**Pen plotter for school workshops: product brief**

**Who and why**
- A regional education authority buys by tender for its secondary schools.
- Pupils send a drawing from a computer and watch a desktop robot draw or letter it with an ordinary pen.
- School technicians assemble, adjust and repair it. They have hand tools and no access to special spares.

**Volume**
- 500 plotters a year.

**What it does**
- Draws on A4 (210 × 297 mm). Up to 12 mm may be lost along an edge where the sheet is held.
- Takes any pen or stylus of 6 to 14 mm diameter, up to 50 g.
- Also draws on flat objects up to 10 mm thick. A notebook or card larger than A4 may hang out over one side.
- Moves the pen at 200 mm/s over the sheet and at 60 mm/s up and down.
- Lifts the pen at least 8 mm clear of the sheet.
- Presses the pen with 0.5 to 2 N, also where the sheet lies 1.5 mm low.
- A closed figure meets within 0.5 mm.

**Limits**
- Desk space: 520 mm wide, 580 mm deep, all movement included.
- Height: 400 mm, cables included.
- Mass: 4.5 kg at most; one pupil carries it.

**Safety and rough use**
- It works without a guard, so no drive may push harder than 50 N when blocked.
- It survives a hand that leans on the drawing surface (100 N), on the outermost moving part (50 N) or on the pen's holder (50 N).

**Surroundings and connections**
- Dry classroom, 10 to 35 °C.
- 12 V DC from an outside adapter of 36 W.
- USB to the computer; open G-code.

**Service**
- Bought parts have open catalogue sizes, so that schools can replace them from any supplier.
- Every adjustment is reached with hand tools on the finished machine.

The designer's answer:

Positions are in mm: x from the raised rail's centre, y from the frame's front face, z from the table.

## What the brief fixes

The pen needs 210 × 297 mm of travel and one open side. The hard load is 50 N on the outermost moving part. The soft one is 0.5 to 2 N at the pen, which no position drive gives by itself.

## One open side decides the layout

| Layout | At the brief's limits | Result |
|---|---|---|
| Bed moves under a fixed bridge | 210 mm sheet + 210 mm travel = 420 mm deep, which fits | a post stands on each side and blocks overhanging work |
| Bridge on two rails | stiff, but a rail stands on each side | blocks overhanging work |
| One rail, free-ended arm | right side open | chosen; the arm's joints carry all bending |

A 20 × 40 rail, 430 long, runs front to back at the left. Its carriage carries a 400 mm arm across the bed, and a head rolls along the arm. Travel is 324 mm along y and 218 mm along x.

## Belts, with the motors riding along

An 8 mm lead screw turns 25 times a second at 200 mm/s. A 20-tooth GT2 pulley moves 40 mm a turn and needs 5. One coupled belt with fixed motors would lighten the carriage, but adds idlers and makes each axis depend on the other. The moving mass doesn't call for that:

| Axis | Needs | Has |
|---|---|---|
| Y | about 1.40 kg × 3 m/s² = 4.2 N, plus drag | 20 N at speed |
| X | about 0.49 kg × 3 m/s² = 1.5 N, plus drag | 20 N at speed |
| Lift | 1.8 N × 6.4 mm = 0.012 N m | 0.20 N m at 1 A |

Blocked, the two drives push 0.26 N m / 6.37 mm = 41 N and the lift pulls 0.20 N m / 6.4 mm = 31 N. The lift motor is far larger than its work needs; it is the same as the others, so one spare serves all three axes.

The Y belt lies in the rail's left slot, clamped at both ends, and loops round the pulley, which walks along it. The X belt runs in the arm's front and rear slots, round an idler at the tip. Both are pulled to 12 N, well above the 4.2 N that a move takes before drag, so the slack run stays tight at both ends of travel.

## Keeping a long arm square

The carriage wheels stand only 44 mm apart along the rail. Play of 0.05 mm there becomes 0.05 × 295/44 = 0.3 mm at the far pen position. So the two right wheels sit on eccentrics with 0.5 mm throw, which press all four into the slots. The head's lower wheel has one too. The head's upper wheels are 69 mm apart, which leaves 1.35 mm on each side of the lift motor between them.

The arm's section has a second moment of about 7,000 mm⁴. With 50 N at the idler (x = 351), stress at the outer arm screw is 50 × 321 / 700 = 23 MPa, and the arm bends about 1 mm. The section is ample, as 6063-T6 yields at about 170 MPa; the joints are the question.

The cross members run 40 mm past the right bearer and carry the right feet at x = 308. There 50 N at the idler tips with 50 × 43 = 2.2 N m, while the machine's weight holds with about 37 N × 0.2 m = 7.4 N m, even with the head far out. Feet beside the bearer, at x = 248, would leave 50 × 103 = 5.2 N m, about all that the weight could hold there.

## A pen that rests by its own weight

If a screw or closed belt drove the pen both ways, a wrong height setting could press it with tens of newtons. Here the belt only lifts. It winds on a drum and goes slack once the tip lands.

The slide weighs about 0.14 kg, of which 86 g is its 5 mm steel plate. A light spring takes off 0.25 N. That leaves about 1 N with a stylus and 1.4 N with a 50 g pen, after some guide drag. An aluminium plate would weigh 30 g and leave about 0.5 N, with no margin.

The slide runs on a size 7 ball rail of the stock length of 40 mm (5 + 2 × 15 + 5). It sits 5 mm above the pen plate's lower edge; flush with that edge, its top would leave 0.75 mm of the block's steel bare at the lower stop. From raised, the tip drops 10 mm to the work and can follow 2 mm further. Two V-notches and a thumb screw hold the pen at any height, which also sets it for thick work.

## Materials and processes at 500 a year

Flat pieces, sawn profile and bar work need no moulds and can change between tenders.

| Pieces | Material | Process and what it asks |
|---|---|---|
| Rail, arm, cross members, bearers | 6063-T6 V-slot | sawn, anodised; the slots serve as track, belt channel and nut seat |
| End, carriage, arm and head plates; bed, shims, clip pads, packer, case | cast acrylic, 2 to 6 mm | laser-cut; washers under M5 heads and nuts, low torque |
| Joining plates, rail stops, idler plate | 6061-T6, 5 mm | laser-cut, anodised |
| Pen plate | S235, 5 mm | laser-cut, tapped, blackened |
| Pen holder | S355, 2.5 mm | laser-cut, four bends |
| V-wheels, motor spacers | acetal | turned; wheel flanks and bearing seats in one chucking |
| Cable straps | acetal, 1.5 mm | laser-cut |
| Lift drum, wheel spacers | 6061-T6 | turned |
| Idler spacer | brass | turned |
| Eccentrics, posts | free-cutting steel | turned, zinc plated |
| Slide spring | stainless steel 304 | coiled |
| Driver shield | FR4 | etched and soldered |

Motors, 625 bearings, ball rail, belts, Uno R3 board, A4988 drivers and 40 mm fan are catalogue parts. The V-wheels are our own, but schools have no access to special spares. That is unsolved: either a catalogue V-wheel for 625 bearings must replace them, or the buyer must be asked whether spares may come with each plotter.

## Leads that follow two axes

The controller stands on the front end plate. Three 4 mm holes in its cover let a screwdriver reach the drivers' current trimmers. A fan straight in front of the drivers would hide these, so it sits 15 mm below the drivers' middle. It blows mostly at the middle and right drivers; the cooling, above all of the left one, is to be tested. One wrapped bundle arches to the carriage and a second arch goes on to the head. Straps hold both upright. The first arch is 390 mm long, which leaves it slack at the rear stop. Slots of 7 × 16 mm let the motor leads through with their plugs on.

## Assembly and adjustment

1. Join the base; add the rear end plate and the rail.
2. Stack the wheels between the carriage plates, roll the carriage on from the front, fit the front stop and end plate.
3. Thread, pull and clamp the Y belt.
4. Build the head on the bench, roll it onto the arm, fit the idler and tension the X belt.
5. Fit bed and controller, then plug in.
6. Square the arm at its two screws and level it at the end plates' lower screws.

Step 6 is needed. The rail's M5 screws sit in 5.1 mm holes 20 mm apart, so the rail can tilt 0.1/20, or 1.7 mm at the arm's tip. Holes in the lower carriage plate let a key reach the arm's screws.

## Check against the brief

| Target | Verdict |
|---|---|
| A4, 12 mm lost at held edges | met: 7 mm at the left clip; 9.5 mm at either clip if a 14 mm barrel reaches down to the wire |
| Pens 6 to 14 mm, 50 g | met at 6 mm; a 14 mm pen clears the thumb nut by only 0.4 mm, which the holder's bends can use up: its arm must reach 1 mm further forward, then to be tested |
| Work 10 mm thick, one side open | met: 39 mm between mat and lowered slide |
| 200 and 60 mm/s | force suffices; to be tested |
| Lift 8 mm | met: 10 mm |
| 0.5 to 2 N, sheet 1.5 mm low | about 1 to 1.4 N, follows 2 mm; guide drag to be tested |
| Figure closes within 0.5 mm | to be tested |
| Desk 520 × 580 mm | met by the machine: 463 × 523 mm; the swing of the cable arches is to be tested |
| Height 400 mm | about 345 mm with the head at the left, where the arch is tallest; to be tested |
| 4.5 kg | 3.82 kg estimated; to be weighed |
| Push under 50 N | met at the set currents: 41 and 31 N. A 0.42 N m lift motor would give 66 N at its full 1.5 A; the 0.26 N m one gives 0.26 × 1.5/1.3 / 6.4 mm = 47 N even then, to be measured with the lift blocked |
| 100 N on the bed | bearer: met, 14 MPa against a yield of about 170 MPa; bed: not shown. It bears about 12 MPa between the bearers and 24 MPa at its left corners, where a screw hole can raise this about 2.5 times, to 60 MPa, and acrylic breaks at about 70 MPa. Work out that notch, or make the bed 6 mm thick |
| 50 N on the outermost part | tipping: met, 2.2 N m against about 7.4 N m; the arm's joints: not met, as the rail's screws slip in the acrylic end plates (see below) |
| 50 N on the holder | to be tested; the slide's stop bears on acrylic |
| 12 V, 36 W | about 19 W estimated; to be tested |
| USB, open G-code | the Uno board has the socket; firmware to be tested |
| 10 to 35 °C | to be tested |
| Catalogue parts, hand tools | hand tools: met, as the drivers' current trimmers too are reached with the cover on; the cooling with the fan set aside for this is to be tested; catalogue parts: met for bought parts, with the ball rail in a stock length; spares of our own V-wheels: open |

**Weak spots that stay open**
- With the carriage at the front stop, 50 N at the idler loads the rail's screws with 50 × 351 × 0.86 / 20 = 755 N each. That is 25 MPa on the 6 mm acrylic. At 0.8 N m each screw clamps with about 800 N and grips with only about 160 N, so such a lean shifts the arm's setting and loads the 4 mm web between the left screw's hole and the belt slot. The end plates must be aluminium, so that these screws can be tightened to about 5 N m and grip with about 1,000 N; then to be tested.
- There are no limit switches. After a blocked move the operator sets the start position again; the buyer has yet to be asked whether that will do.
- The driver sockets have no key, so a module can be plugged in the wrong way round. The shield needs a printed mark for the trimmer's end.

design.py (build123d, millimetres) builds the pieces and their assembly, and ends with product, the parts list, where each made piece names the folder of its shop programs. Its other words: bodies: what moves as one, the first standing still; joins: how the copies of a body hold; joints: a tree, each at 0 in the pose drawn; holds_by: the pair that keeps a setting, or hand, or load; stops: copies that meet at the end of a range; couples: gears, screws, belts and cables; springs: their two ends; cables: drawn only; order: each copy with the way it comes from, and how far; show: about six seconds of the product at work; slings: cloth or cord fast to two bodies; yearly: how many are made in a year; spec: the ratings, loads, sizes and flows of such a product; drives: what moves each axis; tools: tool points with their payload. Part 1 of 3:

FILE: design.py
"""A4 cantilever pen plotter: a raised rail (Y), a free-ended arm (X) and a belt-lifted pen slide (Z)."""
import math

from build123d import *


# Holes and sheets
M2_CLEAR, M3_CLEAR, M5_CLEAR = 2.4, 3.6, 5.5
STANDOFF_CLEAR, M3_CLOSE, M5_CLOSE, M5_FITTED = 2.8, 3.2, 5.2, 5.1
CLINCH_HOLE = 4.2  # for an M3 clinch nut
WASHER_T, SMALL_WASHER_T = 1, 0.5  # ISO 7089 and ISO 7093 M5; ISO 7089 M3
THIN, PLATE, END_T = 3, 5, 6
CORNER = 4

# 20 series V-slot profile
PROFILE = 20
HALF = PROFILE / 2
SLOT_MOUTH, SLOT_NECK, SLOT_LIP = 9.4, 6.2, 2
SLOT_ROOM, SLOT_WALL, SLOT_FLOOR = 11, 3.5, 6.1
CORE_HOLE, CORE_THREAD = 4.2, 16  # core hole for M5
RAIL_VOID = [(2.7, 8.2), (2.7, 6.4), (6.1, 3)]  # a quarter of the 20 x 40 profile's hollow

# Base
FOOT_D, FOOT_TIP, FOOT_H = 18, 15, 15
FOOT_SEAT = 5
BASE_Z = FOOT_H + HALF
BASE_TOP = FOOT_H + PROFILE
CROSS_L, CROSS_RIGHT = 375, 318  # 40 past the right bearer, so that a push on the arm's tip doesn't tip the plotter
CROSS_LEFT = CROSS_RIGHT - CROSS_L
RAIL_L, RAIL_Z = 430, 92.5
CROSS_Y = (HALF, RAIL_L - HALF)
BEARER_L = RAIL_L - 2 * PROFILE
BEARER_X = (81, 268)
FOOT_X = (CROSS_LEFT + HALF, CROSS_RIGHT - HALF)
JOINING_L, JOINING_PITCH = 45, 25
CAP_T = 3
RAIL_STOPS, RAIL_STOP_L = [(-HALF, 25), (-HALF, RAIL_L - 11)], 14  # under the rail; the front one keeps a 14 pen 4 clear of the end plate

# End plates, as x and z of the product
END_TOP, END_NECK, END_SHOULDER, END_KNEE, END_RIGHT = 103, 30, 84, 42, 119
END_SCREW_X = (-25, 75)
END_SPARE_M5 = [(x, BASE_TOP) for x in END_SCREW_X]
END_SPARE_M3 = [(21, 80), (30, 68), (105, BASE_Z)]
LEAD_SLOT_AT, LEAD_SLOT = (39.5, 62), (7, 16)
RAIL_SCREWS = [(side * HALF, RAIL_Z) for side in (-1, 1)]
LEAD_AT = (LEAD_SLOT_AT[0], 59)  # where the motors' leads pass
CLIP_MOUNT = END_SPARE_M3[1]
BACK_MOUNTS = [(53, 57), (-25, 52), CLIP_MOUNT]
END_STRAP_AT, END_STRAP_LEAN = (-25, 72), 32
BELT_SLOT, END_SLOT_X = (4.3, 8), -18.8

# Bed, clips and work
BED_LEFT, BED_FRONT, BED_W, BED_L, BED_SHIM = 43, 20, 245, 340, 2
BED_Z = BASE_TOP + BED_SHIM
BED_TOP = BED_Z + PLATE
BED_SCREW_Y = (28, 344)
BED_SCREWS = [(x, y) for x in BEARER_X for y in BED_SCREW_Y]
BED_SHIM_W, BED_SHIM_END = 18, 6
BED_SLOT_L, BED_SLOT_X = 25, 271
BED_SPARE = [(58, 39), (58, 59), (58, 339), (259, 354), (279, 354)]
CLIP_L, CLIP_W, CLIP_PITCH, CLIP_HOLE_Y, CLIP_SHEET = 100, 24, 72, 15, 0.6  # 100 mm clipboard clip
CLIP_BARREL, CLIP_WIRE, CLIP_REACH = 6, 2, 26.5
CLIP_LEFT_AT, CLIP_REAR_X = (45, 188), 174
CLIP_PLACES = [Location((*CLIP_LEFT_AT, 0), (0, 0, -90)), Location((CLIP_REAR_X, BED_FRONT + BED_L, 0), (0, 0, 180))]
CLIP_HOLES = [(side * CLIP_PITCH / 2, CLIP_HOLE_Y) for side in (-1, 1)]
CLIP_SCREWS = [tuple((place * Pos(*at)).position)[:2] for place in CLIP_PLACES for at in CLIP_HOLES]
MAT_W, MAT_L, MAT_T, MAT_AT = 220, 300, 3, (179, 185)
MAT_GRID, MAT_LINE, MAT_BORDER = 10, 0.6, 10
MAT_TOP = BED_TOP + MAT_T
PHONE_W, PHONE_L, PHONE_T, PHONE_AT = 79, 154, 11, (167, 179)
SCREEN_W, SCREEN_L, SCREEN_T = 68, 122, 0.8

# V-wheels on 625 bearings
WHEEL_D, WHEEL_W, WHEEL_FLAT, WHEEL_RIB = 24, 10.2, 5.4, 14
BEARING_BORE, BEARING_D, BEARING_W, BEARING_INNER, BEARING_FLANGE = 5, 16, 5, 8.5, 18
WHEEL_SEAT = BEARING_D - 0.08  # press fit; the rib between the bearings holds the tyre
SHIM_D, SHIM_T = 8, 1
SPACER_D, SPACER_L, SPACER_BORE = 10, 6, 5.2
ECCENTRIC_AF, ECCENTRIC_SPIGOT, ECCENTRIC_SPIGOT_L, ECCENTRIC_THROW, ECCENTRIC_HOLE, ECCENTRIC_EDGE = 10, 7.1, 4.5, 0.5, 7.2, 0.15
ECCENTRIC_TURN = 60  # drawn this far out from mid-throw, to which it comes once the play of holes and axles is taken up
ECCENTRIC_ALONG, ECCENTRIC_IN = [ECCENTRIC_THROW * f(math.radians(ECCENTRIC_TURN)) for f in (math.cos, math.sin)]  # from the axle to the eccentric's hole: along the profile, and toward it
LEAD_IN = 0.3
WHEEL_STACK = BEARING_W + SHIM_T / 2  # from a wheel's middle to its bearing's face
WHEEL_OFFSET = WHEEL_STACK + SHIM_T + SPACER_L  # and to the plate
WHEEL_PRELOAD = 0.05  # set with the eccentrics
WHEEL_STAND = WHEEL_D / 2 - SLOT_LIP - WHEEL_PRELOAD  # from the profile's face to the axle

# NEMA 17 steppers, GT2 pulleys and belts
MOTOR_S, MOTOR_PITCH, MOTOR_PILOT, MOTOR_SHAFT, MOTOR_FRONT, MOTOR_REAR = 42.3, 31, 22, 5, 8, 9
DRIVE_L, DRIVE_SHAFT_L = 34, 22
ROTOR_D, STATOR_BORE, STATOR_YOKE, POLE_W = 25.6, 26, 37, 4
MOTOR_HOLE = MOTOR_PILOT + 0.3
MOTOR_SCREWS = [(a * MOTOR_PITCH / 2, b * MOTOR_PITCH / 2) for a in (-1, 1) for b in (-1, 1)]
SOCKET_W, SOCKET_H, SOCKET_OUT, SOCKET_UP, PLUG_OUT = 16, 5.5, 5, 5.5, 3  # JST PH, six ways
PLUG_GRIP = 0.04  # by which plugs and pins are wider than their sockets
BELT_PITCH, BELT_W, BELT_BACK, BELT_LAND, BELT_TOOTH = 2, 6, 0.38, 0.26, 0.7
BELT_FACE = BELT_LAND + BELT_TOOTH
PULLEY_TEETH, PULLEY_D, PULLEY_HUB, PULLEY_FACE, PULLEY_FLANGE = 20, 16, 6, 7, 1
PULLEY_R = PULLEY_TEETH * BELT_PITCH / (2 * math.pi)
PULLEY_MID = PULLEY_HUB + PULLEY_FACE / 2
DEGREES_PER_MM = 360 / (PULLEY_TEETH * BELT_PITCH)
TIE_W, TIE_T = 2.5, 0.9
Y_BELT_L, X_BELT_L, LIFT_BELT_L = 600, 920, 70  # as cut from the roll
CLAMP_Y, CLAMP_SQUEEZE = (12, RAIL_L - 12), 0.25  # set screws press the Y belt on the floor of the rail's left slot
FLOOR_BELT_X = SLOT_FLOOR - 0.1 - PROFILE - BELT_FACE  # its pitch line there
EXIT_BELT_X, FRONT_TAIL = END_SLOT_X + 1, 4.5  # and in the end plates
FLAT_NUT = (10, 9.5, 1.5)

# Carriage and arm, about the rail's centre and the arm's centre
ARM_Y, ARM_L, ARM_LEFT = 221, 400, -60
CARRIAGE_LEFT, CARRIAGE_RIGHT, CARRIAGE_W = -103, 42, 56
CARRIAGE_WHEEL_X, CARRIAGE_WHEEL_Y = PROFILE + WHEEL_STAND, 22
FIXED_WHEELS = [(-CARRIAGE_WHEEL_X, side * CARRIAGE_WHEEL_Y) for side in (-1, 1)]
SET_WHEELS = [(CARRIAGE_WHEEL_X, side * CARRIAGE_WHEEL_Y) for side in (-1, 1)]
SET_HOLES = [(x - ECCENTRIC_IN, y - math.copysign(ECCENTRIC_ALONG, y)) for x, y in SET_WHEELS]
LOWER_Z = RAIL_Z - WHEEL_OFFSET - PLATE
UPPER_Z = RAIL_Z + WHEEL_OFFSET
ARM_Z = UPPER_Z + PLATE + HALF
ARM_SCREW_X = (-45, 30)
DRIVE_X = -80
STAND_D, STAND_L, STAND_BORE = 7, 22, 3.2
X_MOTOR_Z = UPPER_Z + PLATE + STAND_L
IDLER_X, IDLER_PLATE_LEFT, IDLER_PLATE_L = 351, 310, 49
IDLER_SCREW_X = (318, 332)
IDLER_SPACER_D = 8
IDLER_SPACER_L = HALF - BEARING_W
IDLER_R = BEARING_D / 2 + BELT_FACE
BRACKET_X, BRACKET_W, BRACKET_T, BRACKET_HOLE_UP = -34, 17, 3, 12
STRAP_W, STRAP_L, STRAP_T = 8, 42, 1.5

# Head, as x from the lift motor's axis and z of the product
HEAD_X = 170.5
HEAD_BACK = ARM_Y - WHEEL_OFFSET
HEAD_FRONT = HEAD_BACK - PLATE
HEAD_W, HEAD_BOTTOM, HEAD_SHOULDER, TOWER_W, TOWER_TOP = 79, 92, 152, 41, 177.5
LIFT_Z = 157.5
HEAD_WHEELS = [(side * 34.5, ARM_Z + HALF + WHEEL_STAND) for side in (-1, 1)]
HEAD_SET_WHEEL = (0, ARM_Z - HALF - WHEEL_STAND)
HEAD_SLOT_X, TIE_X, BELT_END_X = 32, 45, 66
FOLD_R = 0.72 + BELT_BACK  # the X belt's pitch line round the head plate's edges
FRONT_RUN_Y = FOLD_R - 0.5  # and in the ties, from the plate's back
HEAD_STRAP_AT, HEAD_STRAP_LEAN = (-30, 148.5), 25
SPRING_SCREW_AT, SPRING_SCREW_OUT, SPARE_SCREW_AT = (-15.5, 158.5), 6, (0, 173)
HEAD_SPARE = [(15.5, 159), (29, 148.5)]
LIFT_SCREWS = [(-MOTOR_PITCH / 2, LIFT_Z + MOTOR_PITCH / 2), (MOTOR_PITCH / 2, LIFT_Z - MOTOR_PITCH / 2)]
LIFT_BELT_Y = HEAD_BACK - 12
DRUM_D, DRUM_SEAT, DRUM_BORE, DRUM_TURN = 13, 12, 5.03, 135  # the clamping screw's angle with the pen raised
DRUM_R = DRUM_SEAT / 2 + BELT_BACK
DRUM_SCREW_L, DRUM_TAIL = 12, 60  # the belt goes on for 60 degrees past that screw

# Pen slide on a miniature ball rail of size 7
PEN_DROP = 10  # from the raised tip to the work
LIFT_DOWN = PEN_DROP + 2  # the belt goes slack before the slide meets its stop
PEN_X, PEN_PLATE_W, PEN_PLATE_H, PEN_PLATE_BOTTOM = -4.5, 52, 45, 96
GUIDE_L, GUIDE_W, GUIDE_H, GUIDE_PITCH, GUIDE_SEAT = 40, 7, 4.8, 15, 2.5
GUIDE_END = 5  # from either end of the stock length to the nearest hole
GUIDE_HOLES = [v - GUIDE_L / 2 for v in range(GUIDE_END, GUIDE_L, GUIDE_PITCH)]
GUIDE_AT = (PEN_X, PEN_PLATE_BOTTOM + PEN_PLATE_H - GUIDE_L / 2)  # flush with the plate's top, so that the block stays on it
GUIDE_SCREWS = [(PEN_X, GUIDE_AT[1] + v) for v in GUIDE_HOLES]
BLOCK_L, BLOCK_W, BLOCK_H, BLOCK_STEEL, BLOCK_AT = 22.5, 17, 8, 13.5, (PEN_X, 118)
BLOCK_HOLES = [(a * 6, b * 4) for a in (-1, 1) for b in (-1, 1)]
BLOCK_SCREWS = [(BLOCK_AT[0] + u, BLOCK_AT[1] + v) for u, v in BLOCK_HOLES]
PACKER_SIZE = (18, 16)
PEN_BACK = HEAD_FRONT - THIN - BLOCK_H
PEN_FRONT = PEN_BACK - PLATE
PEN_LARGE, PEN_LARGE_D = [(PEN_X + side * 15, 120.5) for side in (-1, 1)], 6
PEN_SPARE_D = 2.5
PEN_SPARE = [*[(PEN_X + side * 21, z) for side in (-1, 1) for z in (124.5, 110.5)], *[(PEN_X + side * 15, 106) for side in (-1, 1)], (PEN_X - 21, 106), (PEN_X + 12, 113)]
POST_D, POST_L, POST_STUD, POST_RELIEF, POST_SLOT = 5, 9.5, 5, (2.3, 1), (1, 1)
POST_NECK, POST_NECK_Z, POST_GROOVE, POST_GROOVE_Z = 4, 4.8, (3, 1), 7.2  # room for the spring's coils, and a groove for its hook
STOP_STUD, STOP_FLANGE = PLATE + 2, (9, 0.8)  # it goes through the head plate, to a washer and a thin nut
ANCHOR_R = POST_D / 2 + BELT_FACE
ANCHOR_AT, STUD_AT, HOOK_AT = (DRUM_R + ANCHOR_R, 136), (PEN_X - 12, 113), (PEN_X - 14, 136)
ANCHOR_TIE = 8  # the cable tie's height above the anchor post
STOP_X = PEN_LARGE[0][0]  # the head's post ends the stroke both ways; a driver holds it through the pen plate's hole
STUD_RISE, HOOK_RISE = [math.sqrt(POST_D ** 2 - (x - STOP_X) ** 2) for x, _ in (STUD_AT, HOOK_AT)]
STOP_AT = (STOP_X, round(HOOK_AT[1] - HOOK_RISE - LIFT_DOWN, 1))
LIFT_UP = round(STOP_AT[1] - STUD_RISE - STUD_AT[1], 1)
PEN_POSTS = [ANCHOR_AT, STUD_AT, HOOK_AT]
SPRING_D, SPRING_WIRE, SPRING_COILS = 4, 0.25, 57
SPRING_HOOK = SPRING_D - SPRING_WIRE
SPRING_FREE = (SPRING_COILS + 1) * SPRING_WIRE + 2 * SPRING_HOOK  # from hook to hook, as is the fitted length
SPRING_L = round(math.dist(HOOK_AT, SPRING_SCREW_AT) + POST_GROOVE[0] + SPRING_WIRE + 0.02, 1)
SPRING_Y = PEN_BACK + POST_GROOVE_Z
SPRING_LEAN = math.atan2(SPRING_SCREW_AT[0] - HOOK_AT[0], SPRING_SCREW_AT[1] - HOOK_AT[1])
SPRING_END, SPRING_TOP = [((HOOK_AT[0] + SPRING_SCREW_AT[0] + s * math.sin(SPRING_LEAN)) / 2, (HOOK_AT[1] + SPRING_SCREW_AT[1] + s * math.cos(SPRING_LEAN)) / 2) for s in (-SPRING_L, SPRING_L)]
HOLDER_T, HOLDER_R, HOLDER_W, HOLDER_H, HOLDER_Z = 2.5, 2, 16.5, 44, 123
HOLDER_VEE, HOLDER_HORN, HOLDER_ANGLE = 7.5, 12, 120
HOLDER_ARM_W, HOLDER_ARM_DROP, HOLDER_REACH, HOLDER_TIP = 10.5, 4, 27, 9
HOLDER_HOLES = (-13, 8)  # behind the pen, between the guide's screws
HOLDER_SCREWS = [(PEN_X, HOLDER_Z + v) for v in HOLDER_HOLES]
THUMB_D, THUMB_H, THUMB_L = 10, 3.5, 20
STYLUS_D, STYLUS_TIP, STYLUS_BARREL, STYLUS_CAP = 6.4, 4, 95, 20
STYLUS_Y = PEN_FRONT - HOLDER_VEE - STYLUS_D / 2 / math.sin(math.radians(HOLDER_ANGLE / 2))
STYLUS_Z = MAT_TOP + PHONE_T + PEN_DROP
HEAD_TAPS = [SPRING_SCREW_AT, SPARE_SCREW_AT]  # the motor lies behind them, and they carry only the spring

# Controller, as x and z of the product
BACK_GAP, BOARD_GAP, COVER_GAP = 8, 5, 40
STANDOFF_STUD, STANDOFF_THREAD = 6, 3.5
BACK_Y = -END_T - BACK_GAP
BACK_FRONT = BACK_Y - THIN
COVER_Y = BACK_FRONT - COVER_GAP
BACK_X, COVER_X, CASE_Z = (-48, 66), (-45, 47), (30, 97)
COVER_POSTS = [(-40, 92), (41, 92), (41, 35), (-23, 35)]
COVER_SPARE, BACK_SPARE = (40, 43), (53, 46)
FAN_AT, FAN_S, FAN_T, FAN_PITCH, FAN_BORE, FAN_HUB, FAN_BLADES = (9.5, 57), 40, 10, 32, 37.4, 23, 9  # below the drivers' trimmers, its upper screw beside the heat sinks
FAN_SCREWS = [(FAN_AT[0] + a * FAN_PITCH / 2, FAN_AT[1] + b * FAN_PITCH / 2) for a, b in ((1, 1), (1, -1), (-1, -1))]
FAN_LEAD_AT, FAN_LEAD_HOLE = (-28, 84), 16

# Boards, from their lower left corner: Uno R3 outline, holes and headers
BOARD_AT, BOARD_W, BOARD_H, BOARD_T = (-35.5, 39), 68.6, 53.3, 1.6
BOARD_HOLES = [(13.97, 2.54), (15.24, 50.8), (66.04, 7.62), (66.04, 35.56)]
BOARD_SCREWS = [(BOARD_AT[0] + u, BOARD_AT[1] + v) for u, v in BOARD_HOLES]
PIN_PITCH, PIN, PIN_HOLE, SOCKET_TALL, STRIP_TALL = 2.54, 0.64, 1, 8.5, 2.5
SHIELD_CORNER = 1.5
HEADERS = [(27.94, 2.54, 8), (50.8, 2.54, 6), (45.72, 50.8, 8), (18.8, 50.8, 10)]  # first pin and count
HEADER_PINS = [(u + k * PIN_PITCH, v) for u, v, count in HEADERS for k in range(count)]
BOARD_Y = BACK_FRONT - BOARD_GAP
SHIELD_Y = BOARD_Y - BOARD_T - SOCKET_TALL - STRIP_TALL
SHIELD_TOP = SHIELD_Y - BOARD_T
DRIVER_AT, DRIVER_SIZE, DRIVER_ROWS = [(20.5 + 16 * k, 33) for k in range(3)], (15.2, 20.3), 12.7
TRIMMER_UP, TRIMMER_HOLE = 8, 4  # a screwdriver reaches the trimmers through the cover
TRIMMERS = [(BOARD_AT[0] + u, BOARD_AT[1] + v + TRIMMER_UP) for u, v in DRIVER_AT]
MOTOR_HEADER_AT, FAN_HEADER_AT, POWER_AT = [(64.5, 40.5 - 14 * k) for k in range(3)], (52, 10), (6, 17.5)
XH_PITCH, XH_DEEP, XH_TALL, XH_PLUG, XH_ROW = 2.5, 5.8, 7, 9.5, 0.5  # JST XH
POWER_LUGS = [(6.7, 0, 90), (0.7, 0, 90), (3.7, -4.7, 0)]
WRAP_D, WIRE_D, WIRE_PITCH = 9, 1.2, 1.25
BAND_AT, BAND_SIZE = (50.5, -26, 57), (8.6, 6.4, 3)  # a rubber band gathers the leads beside the boards
CLIP_LOOP_AT, CLIP_BAND, CLIP_TAB = (WRAP_D / 2 + 1, LEAD_AT[1]), 8, 2  # y and z of the bundle behind the end plate, and its P-clip

UP = (Align.CENTER, Align.CENTER, Align.MIN)
DOWN = (Align.CENTER, Align.CENTER, Align.MAX)


def holes(d, places):
    """Round holes in the sketch that is being drawn."""
    with Locations(*places):
        Circle(d / 2, mode=Mode.SUBTRACT)


def tube(outer, bore, length, edge=0.0):
    with BuildPart() as sleeve:
        Cylinder(outer / 2, length, align=UP)
        Hole(bore / 2)
        if edge:
            chamfer(sleeve.edges().filter_by(GeomType.CIRCLE), edge)
    return sleeve.part


def turned(outline):
    """A solid of revolution about z from its (radius, z) corners."""
    with BuildPart() as body:
        with BuildSketch(Plane.XZ):
            Polygon(*outline, align=None)
        revolve(axis=Axis.Z)
    return body.part


# ---------------------------------------------------------------- profiles

def profile_outline(cells):
    """The corners of a V-slot section that is so many cells of 20 wide."""
    half_slot = [(SLOT_MOUTH / 2, 0), (SLOT_NECK / 2, (SLOT_MOUTH - SLOT_NECK) / 2), (SLOT_NECK / 2, SLOT_LIP), (SLOT_ROOM / 2, SLOT_LIP), (SLOT_ROOM / 2, SLOT_WALL), (SLOT_ROOM / 2 - SLOT_FLOOR + SLOT_WALL, SLOT_FLOOR)]
    slot = [(-u, depth) for u, depth in half_slot] + half_slot[::-1]
    corners = []
    for (c, s), along, across in (((1, 0), cells, 1), ((0, 1), 1, cells), ((-1, 0), cells, 1), ((0, -1), 1, cells)):
        end = along * HALF - 0.6
        side = [(-end, 0), *[(u + (k - (along - 1) / 2) * PROFILE, depth) for k in range(along) for u, depth in slot], (end, 0)]
        corners += [(c * u - s * (depth - across * HALF), s * u + c * (depth - across * HALF)) for u, depth in side]
    return corners


def rail_void():
    right = [(x, -y) for x, y in RAIL_VOID] + RAIL_VOID[::-1]
    return right + [(-x, -y) for x, y in right]


def core_holes(cells):
    return [((k - (cells - 1) / 2) * PROFILE, 0) for k in range(cells)]


def profile(length):
    with BuildPart() as bar:
        with BuildSketch():
            Polygon(*profile_outline(1), align=None)
            holes(CORE_HOLE, core_holes(1))
        extrude(amount=length)
    return bar.part


def make_cross_member():
    return profile(CROSS_L)


def make_bed_bearer():
    return profile(BEARER_L)


def make_arm():
    return profile(ARM_L)


def make_rail():
    with BuildPart() as rail:
        with BuildSketch():
            Polygon(*profile_outline(2), align=None)
            Polygon(*rail_void(), align=None, mode=Mode.SUBTRACT)
            holes(CORE_HOLE, core_holes(2))
        extrude(amount=RAIL_L)
        with Locations(*[(x, y, z) for x, y in core_holes(2) for z in (0, RAIL_L)]):
            Hole(5 / 2, CORE_THREAD)  # M5
    return rail.part


# ---------------------------------------------------------------- laser-cut plates

def make_end_plate():
    with BuildPart() as plate:
        with BuildSketch() as outline:
            Polygon((CROSS_LEFT, FOOT_H), (END_RIGHT, FOOT_H), (END_RIGHT, END_KNEE), (END_NECK, END_SHOULDER), (END_NECK, END_TOP), (-END_NECK, END_TOP), (-END_NECK, END_SHOULDER), (CROSS_LEFT, END_KNEE), align=None)
            fillet(outline.vertices(), 1)
            holes(M5_FITTED, RAIL_SCREWS)  # drilled, so that the screws locate the rail within 0.3 degrees
            holes(M5_CLEAR, [*[(x, BASE_Z) for x in END_SCREW_X], *END_SPARE_M5])
            holes(M3_CLEAR, [*END_SPARE_M3, *BACK_MOUNTS[:2], END_STRAP_AT])
            with Locations(LEAD_SLOT_AT):
                RectangleRounded(*LEAD_SLOT, 1.5, mode=Mode.SUBTRACT)
            with Locations((END_SLOT_X, RAIL_Z)):
                RectangleRounded(*BELT_SLOT, 0.6, mode=Mode.SUBTRACT)
        extrude(amount=END_T)
    return plate.part


def make_joining_plate():
    with BuildPart() as plate:
        with BuildSketch():
            RectangleRounded(PROFILE, JOINING_L, 1)
            holes(M5_CLEAR, [(0, side * JOINING_PITCH / 2) for side in (-1, 1)])
        extrude(amount=PLATE)
    return plate.part


def make_rail_stop():  # the carriage's lower plate runs against it
    with BuildPart() as stop:
        with BuildSketch():
            RectangleRounded(PROFILE, RAIL_STOP_L, 1)
            holes(M5_CLEAR, [(0, 0)])
        extrude(amount=PLATE)
    return stop.part


def make_bed_shim():  # it carries the bed along nearly its whole length
    first, last = BED_SCREW_Y
    with BuildPart() as shim:
        with BuildSketch():
            with Locations((0, (first + last) / 2)):
                RectangleRounded(BED_SHIM_W, last - first + 2 * BED_SHIM_END, 2)
            holes(M3_CLEAR, [(0, y) for y in BED_SCREW_Y])
        extrude(amount=BED_SHIM)
    return shim.part


def make_bed():
    with BuildPart() as bed:
        with BuildSketch():
            with Locations((BED_LEFT, BED_FRONT)):
                RectangleRounded(BED_W, BED_L, CORNER, align=Align.MIN)
            holes(M3_CLEAR, BED_SCREWS[:2] + BED_SPARE + CLIP_SCREWS)
            with Locations(*[(BED_SLOT_X, y) for _, y in BED_SCREWS[2:]]):
                SlotOverall(BED_SLOT_L, M3_CLEAR, mode=Mode.SUBTRACT)
        extrude(amount=PLATE)
    return bed.part


def make_clip_pad():
    with BuildPart() as pad:
        with BuildSketch():
            RectangleRounded(CLIP_L + 2, CLIP_W, 3, align=(Align.CENTER, Align.MIN))
            holes(M3_CLEAR, CLIP_HOLES)
        extrude(amount=THIN)
    return pad.part


def carriage_plate(set_hole, arm_hole):
    with BuildPart() as plate:
        with BuildSketch():
            with Locations((CARRIAGE_LEFT, 0)):
                RectangleRounded(CARRIAGE_RIGHT - CARRIAGE_LEFT, CARRIAGE_W, 6, align=(Align.MIN, Align.CENTER))
            holes(M5_CLOSE, FIXED_WHEELS)
            holes(set_hole, SET_HOLES)
            holes(MOTOR_HOLE, [(DRIVE_X, 0)])
            holes(M3_CLEAR, [(DRIVE_X + x, y) for x, y in MOTOR_SCREWS])
            holes(arm_hole, [(x, 0) for x in ARM_SCREW_X])
        extrude(amount=PLATE)
    return plate.part


def make_carriage_plate():
    """The lower plate seats the two eccentrics, and lets a key through to the arm's screws."""
    return carriage_plate(ECCENTRIC_HOLE, M5_CLEAR)


def make_arm_plate():
    """The upper plate leaves the two set axles room to follow their eccentrics upright."""
    return carriage_plate(M5_CLOSE + 2 * ECCENTRIC_THROW, M5_CLOSE)


def make_idler_plate():
    with BuildPart() as plate:
        with BuildSketch() as outline:
            with Locations((IDLER_PLATE_LEFT - IDLER_X, 0)):
                Rectangle(IDLER_PLATE_L, PROFILE, align=(Align.MIN, Align.CENTER))
            fillet(outline.vertices().group_by(Axis.X)[-1], CORNER)
            holes(M5_CLEAR, [(0, 0), *[(x - IDLER_X, 0) for x in IDLER_SCREW_X]])
        extrude(amount=PLATE)
    return plate.part


def make_head_plate():
    with BuildPart() as plate:
        with BuildSketch() as outline:
            with Locations((0, HEAD_BOTTOM)):
                RectangleRounded(HEAD_W, HEAD_SHOULDER - HEAD_BOTTOM, 5, align=(Align.CENTER, Align.MIN))
                RectangleRounded(TOWER_W, TOWER_TOP - HEAD_BOTTOM, CORNER, align=(Align.CENTER, Align.MIN))
            fillet([v for v in outline.vertices() if abs(v.Y - HEAD_SHOULDER) + abs(abs(v.X) - TOWER_W / 2) < 0.01], 1)
            holes(M5_CLOSE, HEAD_WHEELS)
            holes(ECCENTRIC_HOLE, [(HEAD_SET_WHEEL[0] + ECCENTRIC_ALONG, HEAD_SET_WHEEL[1] + ECCENTRIC_IN)])
            holes(MOTOR_HOLE, [(0, LIFT_Z)])
            holes(M3_CLEAR, [(x, LIFT_Z + z) for x, z in MOTOR_SCREWS])
            holes(M3_CLOSE, [HEAD_STRAP_AT, STOP_AT, *HEAD_SPARE])
            holes(3, HEAD_TAPS)
            holes(M2_CLEAR, BLOCK_SCREWS)
            with Locations(*[(side * HEAD_SLOT_X, ARM_Z) for side in (-1, 1)]):
                RectangleRounded(*BELT_SLOT, 0.6, mode=Mode.SUBTRACT)
        extrude(amount=PLATE)
    return plate.part


def make_guide_packer():
    with BuildPart() as packer:
        with BuildSketch():
            with Locations(BLOCK_AT):
                RectangleRounded(*PACKER_SIZE, 1.5)
            holes(M2_CLEAR, BLOCK_SCREWS)
        extrude(amount=THIN)
    return packer.part


def make_pen_plate():
    with BuildPart() as plate:
        with BuildSketch():
            with Locations((PEN_X, PEN_PLATE_BOTTOM)):
                RectangleRounded(PEN_PLATE_W, PEN_PLATE_H, 2.5, align=(Align.CENTER, Align.MIN))
            holes(PEN_LARGE_D, PEN_LARGE)
            holes(PEN_SPARE_D, PEN_SPARE)
            holes(3, HOLDER_SCREWS + PEN_POSTS)
            holes(2, GUIDE_SCREWS)
        extrude(amount=PLATE)
    return plate.part


def make_cable_strap():
    with BuildPart() as strap:
        with BuildSketch():
            with Locations((0, -STRAP_W / 2)):
                RectangleRounded(STRAP_W, STRAP_L, 3, align=(Align.CENTER, Align.MIN))
            holes(M3_CLEAR, [(0, 0)])
        extrude(amount=STRAP_T)
    return strap.part


def make_back_plate():
    with BuildPart() as plate:
        with BuildSketch():
            with Locations((BACK_X[0], CASE_Z[0])):
                RectangleRounded(BACK_X[1] - BACK_X[0], CASE_Z[1] - CASE_Z[0], 5, align=Align.MIN)
            holes(M3_CLEAR, [*COVER_POSTS, *BACK_MOUNTS, BACK_SPARE])
            holes(STANDOFF_CLEAR, BOARD_SCREWS)
            with Locations(LEAD_SLOT_AT):  # in line with the end plate's; the leads pass both with their plugs on
                RectangleRounded(*LEAD_SLOT, 1.5, mode=Mode.SUBTRACT)
        extrude(amount=THIN)
    return plate.part


def make_cover():
    with BuildPart() as cover:
        with BuildSketch():
            with Locations((COVER_X[0], CASE_Z[0])):
                RectangleRounded(COVER_X[1] - COVER_X[0], CASE_Z[1] - CASE_Z[0], 5, align=Align.MIN)
            holes(M3_CLEAR, [*COVER_POSTS, *FAN_SCREWS, COVER_SPARE])
            holes(FAN_BORE - 1, [FAN_AT])
            holes(FAN_LEAD_HOLE, [FAN_LEAD_AT])
            holes(TRIMMER_HOLE, TRIMMERS)
        extrude(amount=THIN)
    return cover.part


def make_pen_holder():
    """Two V-notched flanges seat the pen; an arm from the right carries the thumb screw in a clinch nut. It takes pens of 6 to 14."""
    outer = HOLDER_R + HOLDER_T
    side = HOLDER_W / 2 + outer
    vee = (HOLDER_HORN - HOLDER_VEE) * math.tan(math.radians(HOLDER_ANGLE / 2))
    with BuildPart() as holder:
        with BuildSketch(Plane.YZ):  # back and flanges
            RectangleRounded(HOLDER_H, 4 * HOLDER_HORN, outer, align=(Align.CENTER, Align.MIN))
            with Locations((0, HOLDER_T)):
                RectangleRounded(HOLDER_H - 2 * HOLDER_T, 4 * HOLDER_HORN, HOLDER_R, align=(Align.CENTER, Align.MIN), mode=Mode.SUBTRACT)
            Rectangle(HOLDER_H, HOLDER_HORN, align=(Align.CENTER, Align.MIN), mode=Mode.INTERSECT)
        extrude(amount=HOLDER_W / 2, both=True)
        with BuildSketch(Plane.XZ):  # notches
            Polygon((0, HOLDER_VEE), (vee, HOLDER_HORN), (-vee, HOLDER_HORN), align=None)
        extrude(amount=HOLDER_H, both=True, mode=Mode.SUBTRACT)
        with BuildSketch(Plane.XZ.offset(HOLDER_ARM_DROP)):  # arm
            with Locations((side, 0)):
                RectangleRounded(3 * side, HOLDER_REACH, outer, align=(Align.MAX, Align.MIN))
            with Locations((side - HOLDER_T, HOLDER_T)):
                RectangleRounded(3 * side, HOLDER_REACH - 2 * HOLDER_T, HOLDER_R, align=(Align.MAX, Align.MIN), mode=Mode.SUBTRACT)
            Polygon((0, 0), (side, 0), (side, HOLDER_REACH), (-HOLDER_TIP, HOLDER_REACH), (-HOLDER_TIP, HOLDER_HORN), align=None, mode=Mode.INTERSECT)
        extrude(amount=HOLDER_ARM_W / 2, both=True)
        with Locations(*[(0, v, 0) for v in HOLDER_HOLES]):
            Hole(M3_CLEAR / 2, HOLDER_T)
        with Locations((0, -HOLDER_ARM_DROP, HOLDER_REACH)):
            Hole(CLINCH_HOLE / 2, HOLDER_T)
    return holder.part


def make_shield():
    with BuildPart() as board:
        with BuildSketch():
            RectangleRounded(BOARD_W, BOARD_H, SHIELD_CORNER, align=Align.MIN)
            holes(PIN_HOLE, HEADER_PINS)
            with Locations(*DRIVER_AT):
                with GridLocations(DRIVER_ROWS, PIN_PITCH, 2, 8):
                    Circle(0.4, mode=Mode.SUBTRACT)
            for (u, v), ways in [*[(at, 4) for at in MOTOR_HEADER_AT], (FAN_HEADER_AT, 2)]:
                holes(PIN_HOLE, [(u + XH_ROW, v + (k - (ways - 1) / 2) * XH_PITCH) for k in range(ways)])
            with Locations(*[Location((POWER_AT[0] + u, POWER_AT[1] + v), turn) for u, v, turn in POWER_LUGS]):
                SlotOverall(3, 1, mode=Mode.SUBTRACT)
        extrude(amount=BOARD_T)
    return board.part


# ---------------------------------------------------------------- turned pieces

def make_v_wheel():
    rim, side, seat = WHEEL_D / 2, WHEEL_W / 2, WHEEL_SEAT / 2
    half = [(rim, WHEEL_FLAT / 2), (rim - side + WHEEL_FLAT / 2, side), (seat + LEAD_IN, side), (seat, side - LEAD_IN), (seat, SHIM_T / 2), (WHEEL_RIB / 2, SHIM_T / 2)]
    return turned(half + [(r, -z) for r, z in half[::-1]])


def make_wheel_spacer():
    return tube(SPACER_D, SPACER_BORE, SPACER_L, LEAD_IN)


def make_motor_spacer():
    return tube(STAND_D, STAND_BORE, STAND_L, LEAD_IN)


def make_idler_spacer():
    return tube(IDLER_SPACER_D, SPACER_BORE, IDLER_SPACER_L, LEAD_IN)


def make_eccentric():
    """Turned with a spanner, it moves its wheel into the slot. Its throw is a seventh of its radius, so no load turns it back; the axle's nut then clamps it."""
    with BuildPart() as eccentric:
        with BuildSketch():
            RegularPolygon(ECCENTRIC_AF / 2, 6, major_radius=False)
        extrude(amount=SPACER_L)
        Cylinder(ECCENTRIC_SPIGOT / 2, ECCENTRIC_SPIGOT_L, align=DOWN)
        chamfer(eccentric.edges().group_by(Axis.Z)[0], ECCENTRIC_EDGE)
        with Locations((ECCENTRIC_THROW, 0, SPACER_L)):
            CounterSinkHole(M5_FITTED / 2, M5_FITTED / 2 + LEAD_IN, counter_sink_angle=90)
    return eccentric.part


def post(stud, side):
    """An M3 stud of that length below z = 0, and above it a head along those (radius, z) corners."""
    (relief_d, relief_l), tip = POST_RELIEF, side[-1][0]
    thread = [(0, -stud), (1.1, -stud), (1.5, 0.4 - stud), (1.5, -relief_l), (relief_d / 2, -relief_l), (relief_d / 2, 0)]
    with BuildPart() as pin:
        add(turned([*thread, *side, (tip, POST_L - LEAD_IN), (tip - LEAD_IN, POST_L), (0, POST_L)]))
        with Locations((0, 0, POST_L)):
            Box(2 * POST_D, *POST_SLOT, align=DOWN, mode=Mode.SUBTRACT)  # for a screwdriver
    return pin.part


def make_post():
    return post(POST_STUD, [(POST_D / 2, 0)])


def make_spring_post():
    neck, root = POST_NECK / 2, POST_GROOVE[0] / 2
    low, high = POST_GROOVE_Z - POST_GROOVE[1] / 2, POST_GROOVE_Z + POST_GROOVE[1] / 2
    return post(POST_STUD, [(POST_D / 2, 0), (POST_D / 2, POST_NECK_Z), (neck, POST_NECK_Z), (neck, low), (root, low), (root, high), (neck, high)])


def make_stop_post():
    """Its flange spreads a push of 50 N on the pen holder to 7 MPa on the head plate."""
    d, thick = STOP_FLANGE
    return post(STOP_STUD, [(d / 2, 0), (d / 2, thick), (POST_D / 2, thick)])


def drum_outline():
    rim, seat, bore, rise, top = DRUM_D / 2, DRUM_SEAT / 2, DRUM_BORE / 2, PULLEY_HUB + PULLEY_FACE, PULLEY_HUB + PULLEY_FACE + PULLEY_FLANGE
    return [(bore, LEAD_IN), (bore + LEAD_IN, 0), (rim - LEAD_IN, 0), (rim, LEAD_IN), (rim, PULLEY_HUB), (seat, PULLEY_HUB), (seat, rise), (rim, rise), (rim, top), (bore, top)]


def make_lift_drum():
    """The lift belt is clamped to it and winds on, back inward. Both screws bear on the shaft's flat."""
    with BuildPart() as drum:
        add(turned(drum_outline()))
        with Locations(SET_SCREW_PLACES[0], DRUM_SCREW_PLACE):
            Cylinder(3 / 2, DRUM_D, align=UP, mode=Mode.SUBTRACT)
    return drum.part


def make_slide_spring():
    """0.011 N a mm: with the pen down it takes 0.25 N off the slide's weight of 1.35 N. The rest presses the tip, 1 N after the guide's drag."""
    with BuildPart() as spring:
        with Locations((0, 0, SPRING_HOOK)):
            add(tube(SPRING_D, SPRING_D - 2 * SPRING_WIRE, SPRING_L - 2 * SPRING_HOOK))
        with Locations((0, 0, SPRING_HOOK), (0, 0, SPRING_L - SPRING_HOOK)):
            Box(SPRING_HOOK, SPRING_WIRE, SPRING_WIRE)  # from the last coil to the hook
        with BuildSketch(Plane.XZ):
            with Locations((0, SPRING_HOOK / 2), (0, SPRING_L - SPRING_HOOK / 2)):
                Circle(SPRING_D / 2)
                Circle(SPRING_D / 2 - SPRING_WIRE, mode=Mode.SUBTRACT)
        extrude(amount=SPRING_WIRE / 2, both=True)
    return spring.part


# ---------------------------------------------------------------- GT2 belts

def belt_course(turns, length=None):
    """Straights and arcs (x, y, heading, length, radius) of a pitch line that passes (x, y, r): r > 0 turns left about that centre, r < 0 right, 0 is an end.
    With a length, the last straight is the tail, and ends where a belt of that length does."""
    pairs = list(zip(turns, turns[1:]))
    headings = [math.atan2(b[1] - a[1], b[0] - a[0]) - math.asin((b[2] - a[2]) / math.dist(a[:2], b[:2])) for a, b in pairs]
    course = []
    for k, ((a, b), heading) in enumerate(zip(pairs, headings)):
        start, end = [(x + r * math.sin(heading), y - r * math.cos(heading)) for x, y, r in (a, b)]
        course.append((*start, heading, math.dist(start, end), 0))
        if b[2]:
            swing = (headings[k + 1] - heading) * math.copysign(1, b[2]) % (2 * math.pi)
            course.append((*end, heading, swing * abs(b[2]), b[2]))
    if length:
        course[-1] = (*course[-1][:3], length - belt_length(course[:-1]), 0)
    return course


def belt_length(course):
    return sum(part[3] for part in course)


def belt_point(course, s, left):
    for x, y, heading, length, r in course:
        if s <= length + 1e-9:
            break
        s -= length
    if not r:
        return x + s * math.cos(heading) - left * math.sin(heading), y + s * math.sin(heading) + left * math.cos(heading)
    now = heading + s / r
    return x - r * math.sin(heading) + (r - left) * math.sin(now), y + r * math.cos(heading) - (r - left) * math.cos(now)


def belt(course, side=1):
    """A belt along that course, its teeth on the left (side 1) or the right (-1) and in step with the pulley's."""
    starts = [belt_length(course[:k]) for k in range(len(course) + 1)]
    total = starts[-1]
    phase = next((s - (part[2] - side * math.pi / 2) * part[4] for s, part in zip(starts, course) if abs(part[4]) == PULLEY_R), 1) % BELT_PITCH
    middles = [s for k in range(int(total / BELT_PITCH) + 1) if 0.7 < (s := phase + k * BELT_PITCH) < total - 0.7]
    teeth = [belt_point(course, s + u, side * h) for s in middles for u, h in ((-0.6, BELT_LAND), (-0.35, BELT_FACE), (0.35, BELT_FACE), (0.6, BELT_LAND))]
    with BuildLine() as back:
        for s, (*_, length, r) in zip(starts, course):
            first, middle, last = [belt_point(course, s + f * length, -side * BELT_BACK) for f in (0, 0.5, 1)]
            ThreePointArc(first, middle, last) if r else Line(first, last)
        Polyline(belt_point(course, 0, -side * BELT_BACK), belt_point(course, 0, side * BELT_LAND), *teeth, belt_point(course, total, side * BELT_LAND), last)
    with BuildPart() as band:
        extrude(Face(back.wire()), amount=BELT_W / 2, both=True)
    return band.part


def y_course():
    """From the front tail under a set screw, under a wheel, round the pulley, under the other wheel and set screw, and out to a tail of 38 for the pliers."""
    ease, curl, wheel = 5, 8, WHEEL_D / 2 + BELT_BACK
    (x, before), (_, behind) = FIXED_WHEELS
    front_end = [(EXIT_BELT_X, -END_T - FRONT_TAIL, 0), (EXIT_BELT_X + ease, -1, -ease), (FLOOR_BELT_X - ease, CLAMP_Y[0] - 2, ease)]
    bight = [(x, ARM_Y + before, wheel), (DRIVE_X, ARM_Y, -PULLEY_R), (x, ARM_Y + behind, wheel)]
    rear_end = [(FLOOR_BELT_X - ease, CLAMP_Y[1] + 2, ease), (EXIT_BELT_X + ease, RAIL_L + 1, -ease), (EXIT_BELT_X + curl, RAIL_L + 2 * END_T, -curl), (0, RAIL_L + 2 * END_T + curl, 0)]
    return belt_course(front_end + bight + rear_end, Y_BELT_L)


# The Y belt is one length. The two stretches that lie in the rail and the bight that the carriage lifts are drawn apart and meet end to end
def make_y_belt():
    with BuildPart() as stretches:
        add([belt(y_course()[:5], -1), belt(y_course()[10:], -1)])
    return stretches.part


def make_y_belt_bight():
    return belt(y_course()[5:10], -1)


def x_course():
    """From beside the head along the arm's front slot, round the idler, along the rear slot, round the pulley and back to the head."""
    return belt_course([(HEAD_X + BELT_END_X, -IDLER_R, 0), (IDLER_X, 0, IDLER_R), (DRIVE_X, 0, PULLEY_R), (HEAD_X - BELT_END_X, -PULLEY_R, 0)])


# The X belt is one open length. Its run and the two ends that go with the head are drawn apart and meet end to end;
# the slant by which it leaves the slot changes as the head moves, and is drawn within those ends
def make_x_belt():
    return belt(x_course())


def make_x_belt_end(wheel_r):
    """From the run off a wheel of that radius through the tie, the head plate's slot, round its edge and through the tie again, back to back; y = 0 is the plate's back."""
    inner, outer, tail, ease = HEAD_SLOT_X + BELT_SLOT[0] / 2 + 0.5, HEAD_W / 2 - 0.5, FRONT_RUN_Y - 2 * BELT_BACK - 0.02, 12
    slant = [(BELT_END_X, WHEEL_OFFSET - wheel_r, 0), (BELT_END_X - 1, WHEEL_OFFSET - wheel_r - ease, ease), (TIE_X + 2, FRONT_RUN_Y + ease, -ease)]
    loop = [(inner, -0.5, FOLD_R), (inner, 0.5 - PLATE, FOLD_R), (outer, 0.5 - PLATE, FOLD_R), (TIE_X - 1.5, tail - 2.5, -2.5), (TIE_X + 3, tail - ease, -ease)]
    return belt(belt_course([*slant, *loop, (TIE_X + 16, tail - 1, 0)], (X_BELT_L - belt_length(x_course())) / 2), -1)


def make_lift_belt():
    """From its clamping screw over the drum, down, round the slide's post and back on itself, teeth to teeth, to 4 past the tie."""
    start, (x, z) = math.radians(DRUM_TURN + DRUM_TAIL), ANCHOR_AT
    tip = (DRUM_R * math.cos(start) - 0.5 * math.sin(start), LIFT_Z + DRUM_R * math.sin(start) + 0.5 * math.cos(start), 0)
    beside, ease = DRUM_R + 2 * BELT_FACE + 0.02, 2
    with BuildPart() as band:
        add(belt(belt_course([tip, (0, LIFT_Z, -DRUM_R), (x, z, ANCHOR_R), (beside + ease, z + ANCHOR_TIE - TIE_W / 2, -ease), (beside, LIFT_Z, 0)], LIFT_BELT_L)))
        with Locations(Location((0, LIFT_Z), DRUM_TURN) * Rot(0, 90, 0)):
            Cylinder(3 / 2, DRUM_D, align=UP, mode=Mode.SUBTRACT)
    return band.part


def make_cable_tie():
    """Drawn round two belts that lie back to back, along z; its head is at -y."""
    across = 2 * (BELT_BACK + BELT_FACE) + 0.02
    with BuildPart() as tie:
        with BuildSketch():
            RectangleRounded(BELT_W + 2 * TIE_T, across + 2 * TIE_T, TIE_T)
            Rectangle(BELT_W, across, mode=Mode.SUBTRACT)
        extrude(amount=TIE_W / 2, both=True)
        with Locations((0, -across / 2 - 0.5)):
            Box(4.6, 3.4, 4.2, align=(Align.CENTER, Align.MAX, Align.CENTER))
    return tie.part

def make_pulley():
    tip = PULLEY_R - BELT_LAND
    with BuildPart() as pulley:
        Cylinder(PULLEY_D / 2, PULLEY_HUB, align=UP)
        with BuildSketch(Plane.XY.offset(PULLEY_HUB)):
            Circle(tip)
            with PolarLocations(tip, PULLEY_TEETH):
                Rectangle(2 * BELT_TOOTH + 0.1, 1.25, mode=Mode.SUBTRACT)
        extrude(amount=PULLEY_FACE)
        with Locations((0, 0, PULLEY_HUB + PULLEY_FACE)):
            Cylinder(PULLEY_D / 2, PULLEY_FLANGE, align=UP)
        Hole(MOTOR_SHAFT / 2)
        for place in SET_SCREW_PLACES:
            with Locations(place):
                Cylinder(3 / 2, PULLEY_D, align=UP, mode=Mode.SUBTRACT)
    return pulley.part


SET_SCREW_PLACES = [Location((0, 0, PULLEY_HUB / 2), turn) for turn in ((-90, 0, 0), (0, 90, 0))]  # on the shaft's flat, and a quarter turn from it
DRUM_SCREW_PLACE = Pos(0, 0, PULLEY_MID - PULLEY_HUB / 2) * SET_SCREW_PLACES[0]
SET_SCREW_TOPS = [place * Pos(0, 0, tip + 5) for place, tip in zip(SET_SCREW_PLACES, (MOTOR_SHAFT / 2 - 0.5, MOTOR_SHAFT / 2))]


# ---------------------------------------------------------------- steppers: flange on z = 0, shaft up, socket at -y

def motor_section(corner):
    with BuildSketch() as section:
        Rectangle(MOTOR_S, MOTOR_S)
        chamfer(section.vertices(), corner)
        holes(3, MOTOR_SCREWS)
    return section.sketch


def make_motor_caps(length):
    with BuildPart() as caps:
        extrude(motor_section(4), amount=-MOTOR_FRONT)
        extrude(Pos(0, 0, -length) * motor_section(4), amount=MOTOR_REAR)
        Cylinder(MOTOR_PILOT / 2, 2, align=UP)
        with Locations((0, -MOTOR_S / 2, -length)):
            Box(SOCKET_W, 2 * SOCKET_OUT - 1, SOCKET_UP - SOCKET_H / 2, align=UP)  # shelf under the socket
        with Locations((0, -MOTOR_S / 2, SOCKET_UP - length)):
            Box(SOCKET_W, 4, SOCKET_H, mode=Mode.SUBTRACT)
        with Locations((0, 0, -MOTOR_FRONT), (0, 0, MOTOR_REAR - length)):
            Cylinder(STATOR_YOKE / 2, 7, mode=Mode.SUBTRACT)  # room for the coils' heads
        with Locations((0, 0, -4.5), (0, 0, 1.5 - length)):
            Cylinder(BEARING_D / 2, BEARING_W, align=UP, mode=Mode.SUBTRACT)
        Hole(4.3)
        with Locations(*[(x, y, -length) for x, y in MOTOR_SCREWS]):
            Hole(3, 2.6)
    return caps.part


def make_motor_stator(length):
    with BuildPart() as stator:
        with BuildSketch(Plane.XY.offset(-MOTOR_FRONT)):
            add(motor_section(6))
            Circle(STATOR_YOKE / 2, mode=Mode.SUBTRACT)
            Circle(STATOR_BORE / 2 + 1.2)
            with PolarLocations(STATOR_BORE / 2, 8, start_angle=22.5):
                Rectangle(4, 2, mode=Mode.SUBTRACT)
            with PolarLocations((STATOR_YOKE + STATOR_BORE) / 4, 8):
                Rectangle((STATOR_YOKE - STATOR_BORE) / 2 + 1, POLE_W)
            Circle(STATOR_BORE / 2, mode=Mode.SUBTRACT)
        extrude(amount=MOTOR_FRONT + MOTOR_REAR - length)
    return stator.part


def make_motor_coils(length):
    stack = length - MOTOR_FRONT - MOTOR_REAR
    with BuildPart() as coils:
        with Locations((0, 0, -MOTOR_FRONT - stack / 2)):
            with PolarLocations(STATOR_BORE / 2 + 2.9, 8):
                Box(3.2, POLE_W + 6, stack + 6)
                Box(3.2, POLE_W, stack, mode=Mode.SUBTRACT)
    return coils.part


def make_motor_bearings(length):
    with BuildPart() as bearings:
        with Locations((0, 0, -4.5), (0, 0, 1.5 - length)):
            add(tube(BEARING_D, MOTOR_SHAFT + 0.06, BEARING_W))
    return bearings.part


def make_motor_screws(length):
    with BuildPart() as screws:
        with Locations(*[Location((x, y, 2.6 - length), (180, 0, 0)) for x, y in MOTOR_SCREWS]):
            add(make_pan_screw(3, length - 7.6))
    return screws.part


def make_motor_socket(length):
    with BuildPart() as socket:
        with Locations((0, -MOTOR_S / 2 - SOCKET_OUT, SOCKET_UP - length)):
            Box(SOCKET_W, SOCKET_OUT + 2, SOCKET_H, align=(Align.CENTER, Align.MIN, Align.CENTER))
            Box(SOCKET_W - 2, 2 * SOCKET_OUT, SOCKET_H - 1.6, mode=Mode.SUBTRACT)
    return socket.part


def make_motor_plug():
    with BuildPart() as plug:
        Box(SOCKET_W - 2 + PLUG_GRIP, SOCKET_OUT + PLUG_OUT, SOCKET_H - 1.6, align=(Align.CENTER, Align.MAX, Align.CENTER))
    return plug.part


def make_motor_rotor(length, shaft):
    stack = length - MOTOR_FRONT - MOTOR_REAR
    with BuildPart() as rotor:
        with Locations((0, 0, shaft)):
            Cylinder(MOTOR_SHAFT / 2, shaft + length - 1.5, align=DOWN)
        chamfer(rotor.edges().group_by(Axis.Z)[-1], LEAD_IN)
        with Locations((0, MOTOR_SHAFT / 2 - 0.5, 2.5)):
            Box(MOTOR_SHAFT, 1, shaft, align=(Align.CENTER, Align.MIN, Align.MIN), mode=Mode.SUBTRACT)
        with BuildSketch(Plane.XY.offset(-MOTOR_FRONT)):
            Circle(ROTOR_D / 2)
            with PolarLocations(ROTOR_D / 2, 50):
                Rectangle(1.2, 0.9, mode=Mode.SUBTRACT)
        extrude(amount=-stack)
        with Locations((0, 0, -4.55)):
            Cylinder(3.5, length - 11.1, align=DOWN)  # shoulders between the bearings
    return rotor.part


# ---------------------------------------------------------------- bearings and guide

def make_inner_ring():
    return tube(BEARING_INNER, BEARING_BORE, BEARING_W)


def make_outer_ring(flanged=False):
    bore, race, rim = BEARING_INNER / 2 + 0.02, BEARING_D / 2 - 1.2, BEARING_D / 2
    foot = [(BEARING_FLANGE / 2, 0), (BEARING_FLANGE / 2, 1), (rim, 1)] if flanged else [(rim, 0)]
    return turned([(bore, 0.3), (race, 0.3), (race, 0), *foot, (rim, BEARING_W), (race, BEARING_W), (race, BEARING_W - 0.3), (bore, BEARING_W - 0.3)])


def guide_section(play):
    w, waist = GUIDE_W / 2 + play, GUIDE_W / 2 - 0.6 + play
    half = [(w, 0), (w, 2.2), (waist, 2.8), (waist, 3.3), (w, 3.9), (w, GUIDE_H + play)]
    with BuildSketch(Plane.XZ) as section:
        Polygon(*half, *[(-x, z) for x, z in half[::-1]], align=None)
    return section.sketch


def make_guide_rail():
    with BuildPart() as rail:
        extrude(guide_section(0), amount=GUIDE_L / 2, both=True)
        with Locations(*[(0, -v, GUIDE_H) for v in GUIDE_HOLES]):
            CounterBoreHole(M2_CLEAR / 2, 2.1, GUIDE_H - GUIDE_SEAT)
    return rail.part


def make_guide_block():
    with BuildPart() as block:
        with Locations((0, 0, BLOCK_H)):
            Box(BLOCK_W, BLOCK_STEEL, BLOCK_H - 1.5, align=DOWN)
            with Locations(*BLOCK_HOLES):
                Hole(1, 2.5)
        with Locations(*[(0, side * (BLOCK_L + BLOCK_STEEL) / 4, 1.5) for side in (-1, 1)]):
            Box(BLOCK_W - 0.5, (BLOCK_L - BLOCK_STEEL) / 2, BLOCK_H - 1.8, align=UP)  # end caps
        extrude(guide_section(0.05), amount=BLOCK_L, both=True, mode=Mode.SUBTRACT)
    return block.part


# ---------------------------------------------------------------- fasteners

def screw_shank(d, length):
    return turned([(0, -length), (0.38 * d, -length), (d / 2, 0.12 * d - length), (d / 2, 0), (0, 0)])


def domed_head(d, rim, tall, crown):
    with BuildPart() as head:
        with BuildSketch(Plane.XZ):
            with BuildLine():
                Polyline((crown / 2, tall), (0, tall), (0, 0), (d / 2, 0), (d / 2, rim))
                SagittaArc((d / 2, rim), (crown / 2, tall), -0.04 * d)
            make_face()
        revolve(axis=Axis.Z)
    return head.part


def hexagon(across, tall):
    with BuildPart() as prism:
        with BuildSketch():
            RegularPolygon(across / 2, 6, major_radius=False)
        extrude(amount=tall)
    return prism.part


def chamfered_hexagon(d, across, tall):
    with BuildPart() as prism:
        add(hexagon(across, tall))
        add(turned([(0, 0), (across / 2, 0), (0.58 * across, 0.1 * d), (0.58 * across, tall - 0.1 * d), (across / 2, tall), (0, tall)]), mode=Mode.INTERSECT)
    return prism.part


def make_button_screw(d, length):  # ISO 7380
    head, tall, key = {3: (5.7, 1.65, 2), 5: (9.5, 2.75, 3)}[d]
    with BuildPart() as screw:
        add([screw_shank(d, length), domed_head(head, 0.15 * tall, tall, 1.25 * key)])
        with Locations((0, 0, 0.35 * tall)):
            add(hexagon(key, tall), mode=Mode.SUBTRACT)
    return screw.part


def make_pan_screw(d, length):  # ISO 7045
    head, tall = {2: (4, 1.6), 3: (5.6, 2.4), 4: (8, 3.1)}[d]
    with BuildPart() as screw:
        add([screw_shank(d, length), domed_head(head, 0.45 * tall, tall, 0.58 * head)])
        with Locations(*[Location((0, 0, tall), (0, 0, turn)) for turn in (0, 90)]):
            Box(0.5 * head, 0.12 * head, 0.55 * tall, align=DOWN, mode=Mode.SUBTRACT)
    return screw.part


def make_cap_screw(d, length):  # ISO 4762
    head, key = {2: (3.8, 1.5), 2.5: (4.5, 2), 3: (5.5, 2.5)}[d]
    with BuildPart() as screw:
        add(screw_shank(d, length))
        Cylinder(head / 2, d, align=UP)
        with Locations((0, 0, 0.45 * d)):
            add(hexagon(key, d), mode=Mode.SUBTRACT)
    return screw.part


def make_hexagon_bolt(length):  # ISO 4017 M5
    with BuildPart() as bolt:
        add([screw_shank(5, length), chamfered_hexagon(5, 8, 3.5)])
    return bolt.part


def make_set_screw(d):  # ISO 4026, 5 long
    with BuildPart() as screw:
        add(screw_shank(d, 5))
        with Locations((0, 0, -2)):
            add(hexagon(d / 2, 2), mode=Mode.SUBTRACT)
    return screw.part


def make_nut(d, collar=0.0, low=False):  # ISO 4032, or ISO 7040 with its nylon collar; low: ISO 4035 M3, DIN 985 M5
    across, tall = ({3: (5.5, 1.5), 5: (8, 3.5)} if low else {2.5: (5, 2), 3: (5.5, 2.4), 5: (8, 4.7)})[d]
    with BuildPart() as nut:
        add(chamfered_hexagon(d, across, tall))
        if collar:
            add(turned([(0, tall), (0.47 * across, tall), (0.47 * across, tall + collar / 2), (0.4 * across, tall + collar), (0, tall + collar)]))
        Hole(d / 2)
    return nut.part


def make_board_standoff():
    with BuildPart() as standoff:
        add([screw_shank(2.5, STANDOFF_STUD), chamfered_hexagon(2.5, 5, BOARD_GAP)])
        with Locations((0, 0, BOARD_GAP)):
            Hole(2.5 / 2, STANDOFF_THREAD)
    return standoff.part


def make_clinch_nut():
    return turned([(1.5, -0.9), (CLINCH_HOLE / 2, -0.9), (CLINCH_HOLE / 2, 0), (3.15, 0), (3.15, 1.5), (1.5, 1.5)])
